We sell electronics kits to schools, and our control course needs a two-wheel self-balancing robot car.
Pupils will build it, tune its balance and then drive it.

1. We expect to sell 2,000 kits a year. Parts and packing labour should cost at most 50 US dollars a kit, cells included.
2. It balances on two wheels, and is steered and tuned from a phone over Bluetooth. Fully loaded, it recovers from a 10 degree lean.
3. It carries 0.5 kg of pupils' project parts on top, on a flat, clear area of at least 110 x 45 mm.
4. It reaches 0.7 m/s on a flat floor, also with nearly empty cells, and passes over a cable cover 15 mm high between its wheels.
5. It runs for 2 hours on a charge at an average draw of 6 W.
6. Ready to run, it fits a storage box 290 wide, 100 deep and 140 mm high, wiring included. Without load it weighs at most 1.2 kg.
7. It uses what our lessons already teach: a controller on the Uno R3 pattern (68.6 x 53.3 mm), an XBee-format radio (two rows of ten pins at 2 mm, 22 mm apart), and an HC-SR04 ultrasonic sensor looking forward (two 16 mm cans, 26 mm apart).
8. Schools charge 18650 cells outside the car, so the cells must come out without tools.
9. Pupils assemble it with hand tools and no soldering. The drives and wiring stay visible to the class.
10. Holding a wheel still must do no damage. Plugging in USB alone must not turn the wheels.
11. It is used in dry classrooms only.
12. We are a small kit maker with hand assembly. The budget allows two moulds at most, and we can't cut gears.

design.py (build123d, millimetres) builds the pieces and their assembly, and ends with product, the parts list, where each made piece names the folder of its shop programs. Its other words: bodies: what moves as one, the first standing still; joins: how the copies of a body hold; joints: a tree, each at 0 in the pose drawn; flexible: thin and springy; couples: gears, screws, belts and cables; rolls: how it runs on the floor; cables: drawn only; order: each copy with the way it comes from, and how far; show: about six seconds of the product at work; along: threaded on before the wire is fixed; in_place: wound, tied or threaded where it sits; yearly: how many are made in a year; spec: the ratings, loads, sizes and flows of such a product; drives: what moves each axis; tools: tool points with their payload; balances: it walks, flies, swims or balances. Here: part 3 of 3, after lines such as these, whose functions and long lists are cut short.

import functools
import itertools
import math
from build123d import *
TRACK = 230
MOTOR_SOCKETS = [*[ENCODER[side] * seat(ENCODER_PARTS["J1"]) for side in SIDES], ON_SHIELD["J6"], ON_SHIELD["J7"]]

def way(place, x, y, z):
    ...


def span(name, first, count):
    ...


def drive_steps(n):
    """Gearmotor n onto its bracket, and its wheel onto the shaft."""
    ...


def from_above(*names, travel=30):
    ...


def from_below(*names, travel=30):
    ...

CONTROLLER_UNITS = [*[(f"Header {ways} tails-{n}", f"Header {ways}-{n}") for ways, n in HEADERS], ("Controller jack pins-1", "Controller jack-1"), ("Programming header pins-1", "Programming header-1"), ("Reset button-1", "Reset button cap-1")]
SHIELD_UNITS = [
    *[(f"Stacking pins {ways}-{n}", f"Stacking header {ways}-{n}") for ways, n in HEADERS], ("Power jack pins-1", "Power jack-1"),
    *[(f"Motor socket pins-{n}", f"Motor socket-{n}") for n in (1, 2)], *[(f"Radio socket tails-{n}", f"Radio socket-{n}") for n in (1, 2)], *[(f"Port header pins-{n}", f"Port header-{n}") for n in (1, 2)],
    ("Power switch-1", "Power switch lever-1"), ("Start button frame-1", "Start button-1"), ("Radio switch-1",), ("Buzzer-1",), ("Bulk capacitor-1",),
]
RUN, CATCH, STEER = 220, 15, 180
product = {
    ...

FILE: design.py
    "order": [
        {"put": ["Lower deck-1"]},
        from_above(*span("Deck standoff", 1, 4), *span("Board standoff", 1, 4)),
        from_below(*span("Deck screw", 1, 4), *span("Standoff screw", 1, 4)),
        from_below(*span("Motor bracket", 1, 2)),
        from_above(*span("Bracket screw", 1, 8), travel=60),
        from_below(*span("Nut", 1, 8), travel=50),
        *drive_steps(1),
        *drive_steps(2),
        from_below("Battery holder-1", "Holder plates-1", *span("Holder rivet", 1, 5), *span("Holder spring", 1, 3), travel=70),
        from_below(*span("Holder screw", 1, 2), travel=70),
        from_above(*span("Nut", 9, 2), travel=60),
        {"put": ["Left spiral wrap-1", "Right spiral wrap-1"], "in_place": "wound"},
        {"group": "controller", "steps": [{"put": ["Controller board-1"]}, *[from_above(*part) for part in CONTROLLER_UNITS]]},
        from_above("@controller", travel=50),
        from_above(*span("Board screw", 1, 4), travel=50),
        {"group": "shield", "steps": [{"put": ["Shield board-1"]}, *[from_above(*part) for part in SHIELD_UNITS]]},
        from_above("@shield", travel=40),
        from_above("Radio module-1", "Radio parts-1", "Radio pins-1"),
        *[{"put": [f"Motor plug-{n + 1}"], "from": list(way(place, 0, -1, 0)), "travel": 12} for n, place in enumerate(MOTOR_SOCKETS)],
        {"put": ["Power plug-1"], "from": [1, 0, 0], "travel": 30},
        {"group": "sonar", "steps": [
            {"put": ["Sensor plate-1"]},
            {"put": ["Sonar module-1", "Sonar crystal and pins-1", "Sonar chips-1", *(copy for part in ("can", "screen", "cone") for copy in span(f"Sonar {part}", 1, 2))], "from": [0, 1, 0], "travel": 20},
            {"put": span("Sonar screw", 1, 4), "from": [0, -1, 0], "travel": 20}, {"put": span("Sonar nut", 1, 4), "from": [0, 1, 0], "travel": 10}, from_above("Sonar plug-1")]},
        from_above("@sonar", travel=60),
        from_above(*span("Jumper plug", 1, 2)),
        from_above("Upper deck-1"),
        from_above(*span("Deck screw", 5, 4)),
        from_below(*span("Cell", 1, 3), travel=70),
    ],
    "show": [
        {"move": {"roll": -CATCH}, "seconds": 0.5}, {"move": {"roll": RUN + CATCH}, "seconds": 1.6}, {"move": {"roll": RUN}, "seconds": 0.4},
        {"move": {"left wheel": -STEER, "right wheel": STEER}, "seconds": 0.8}, {"move": {"left wheel": 0, "right wheel": 0}, "seconds": 0.8},
        {"move": {"roll": -CATCH}, "seconds": 1.6}, {"move": {"roll": 0}, "seconds": 0.4},
    ],
    "spec": {"size": [TRACK + 26, 84, None], "grams": 1000, "volts": 11.1, "watts": 6, "run_hours": 2},
}
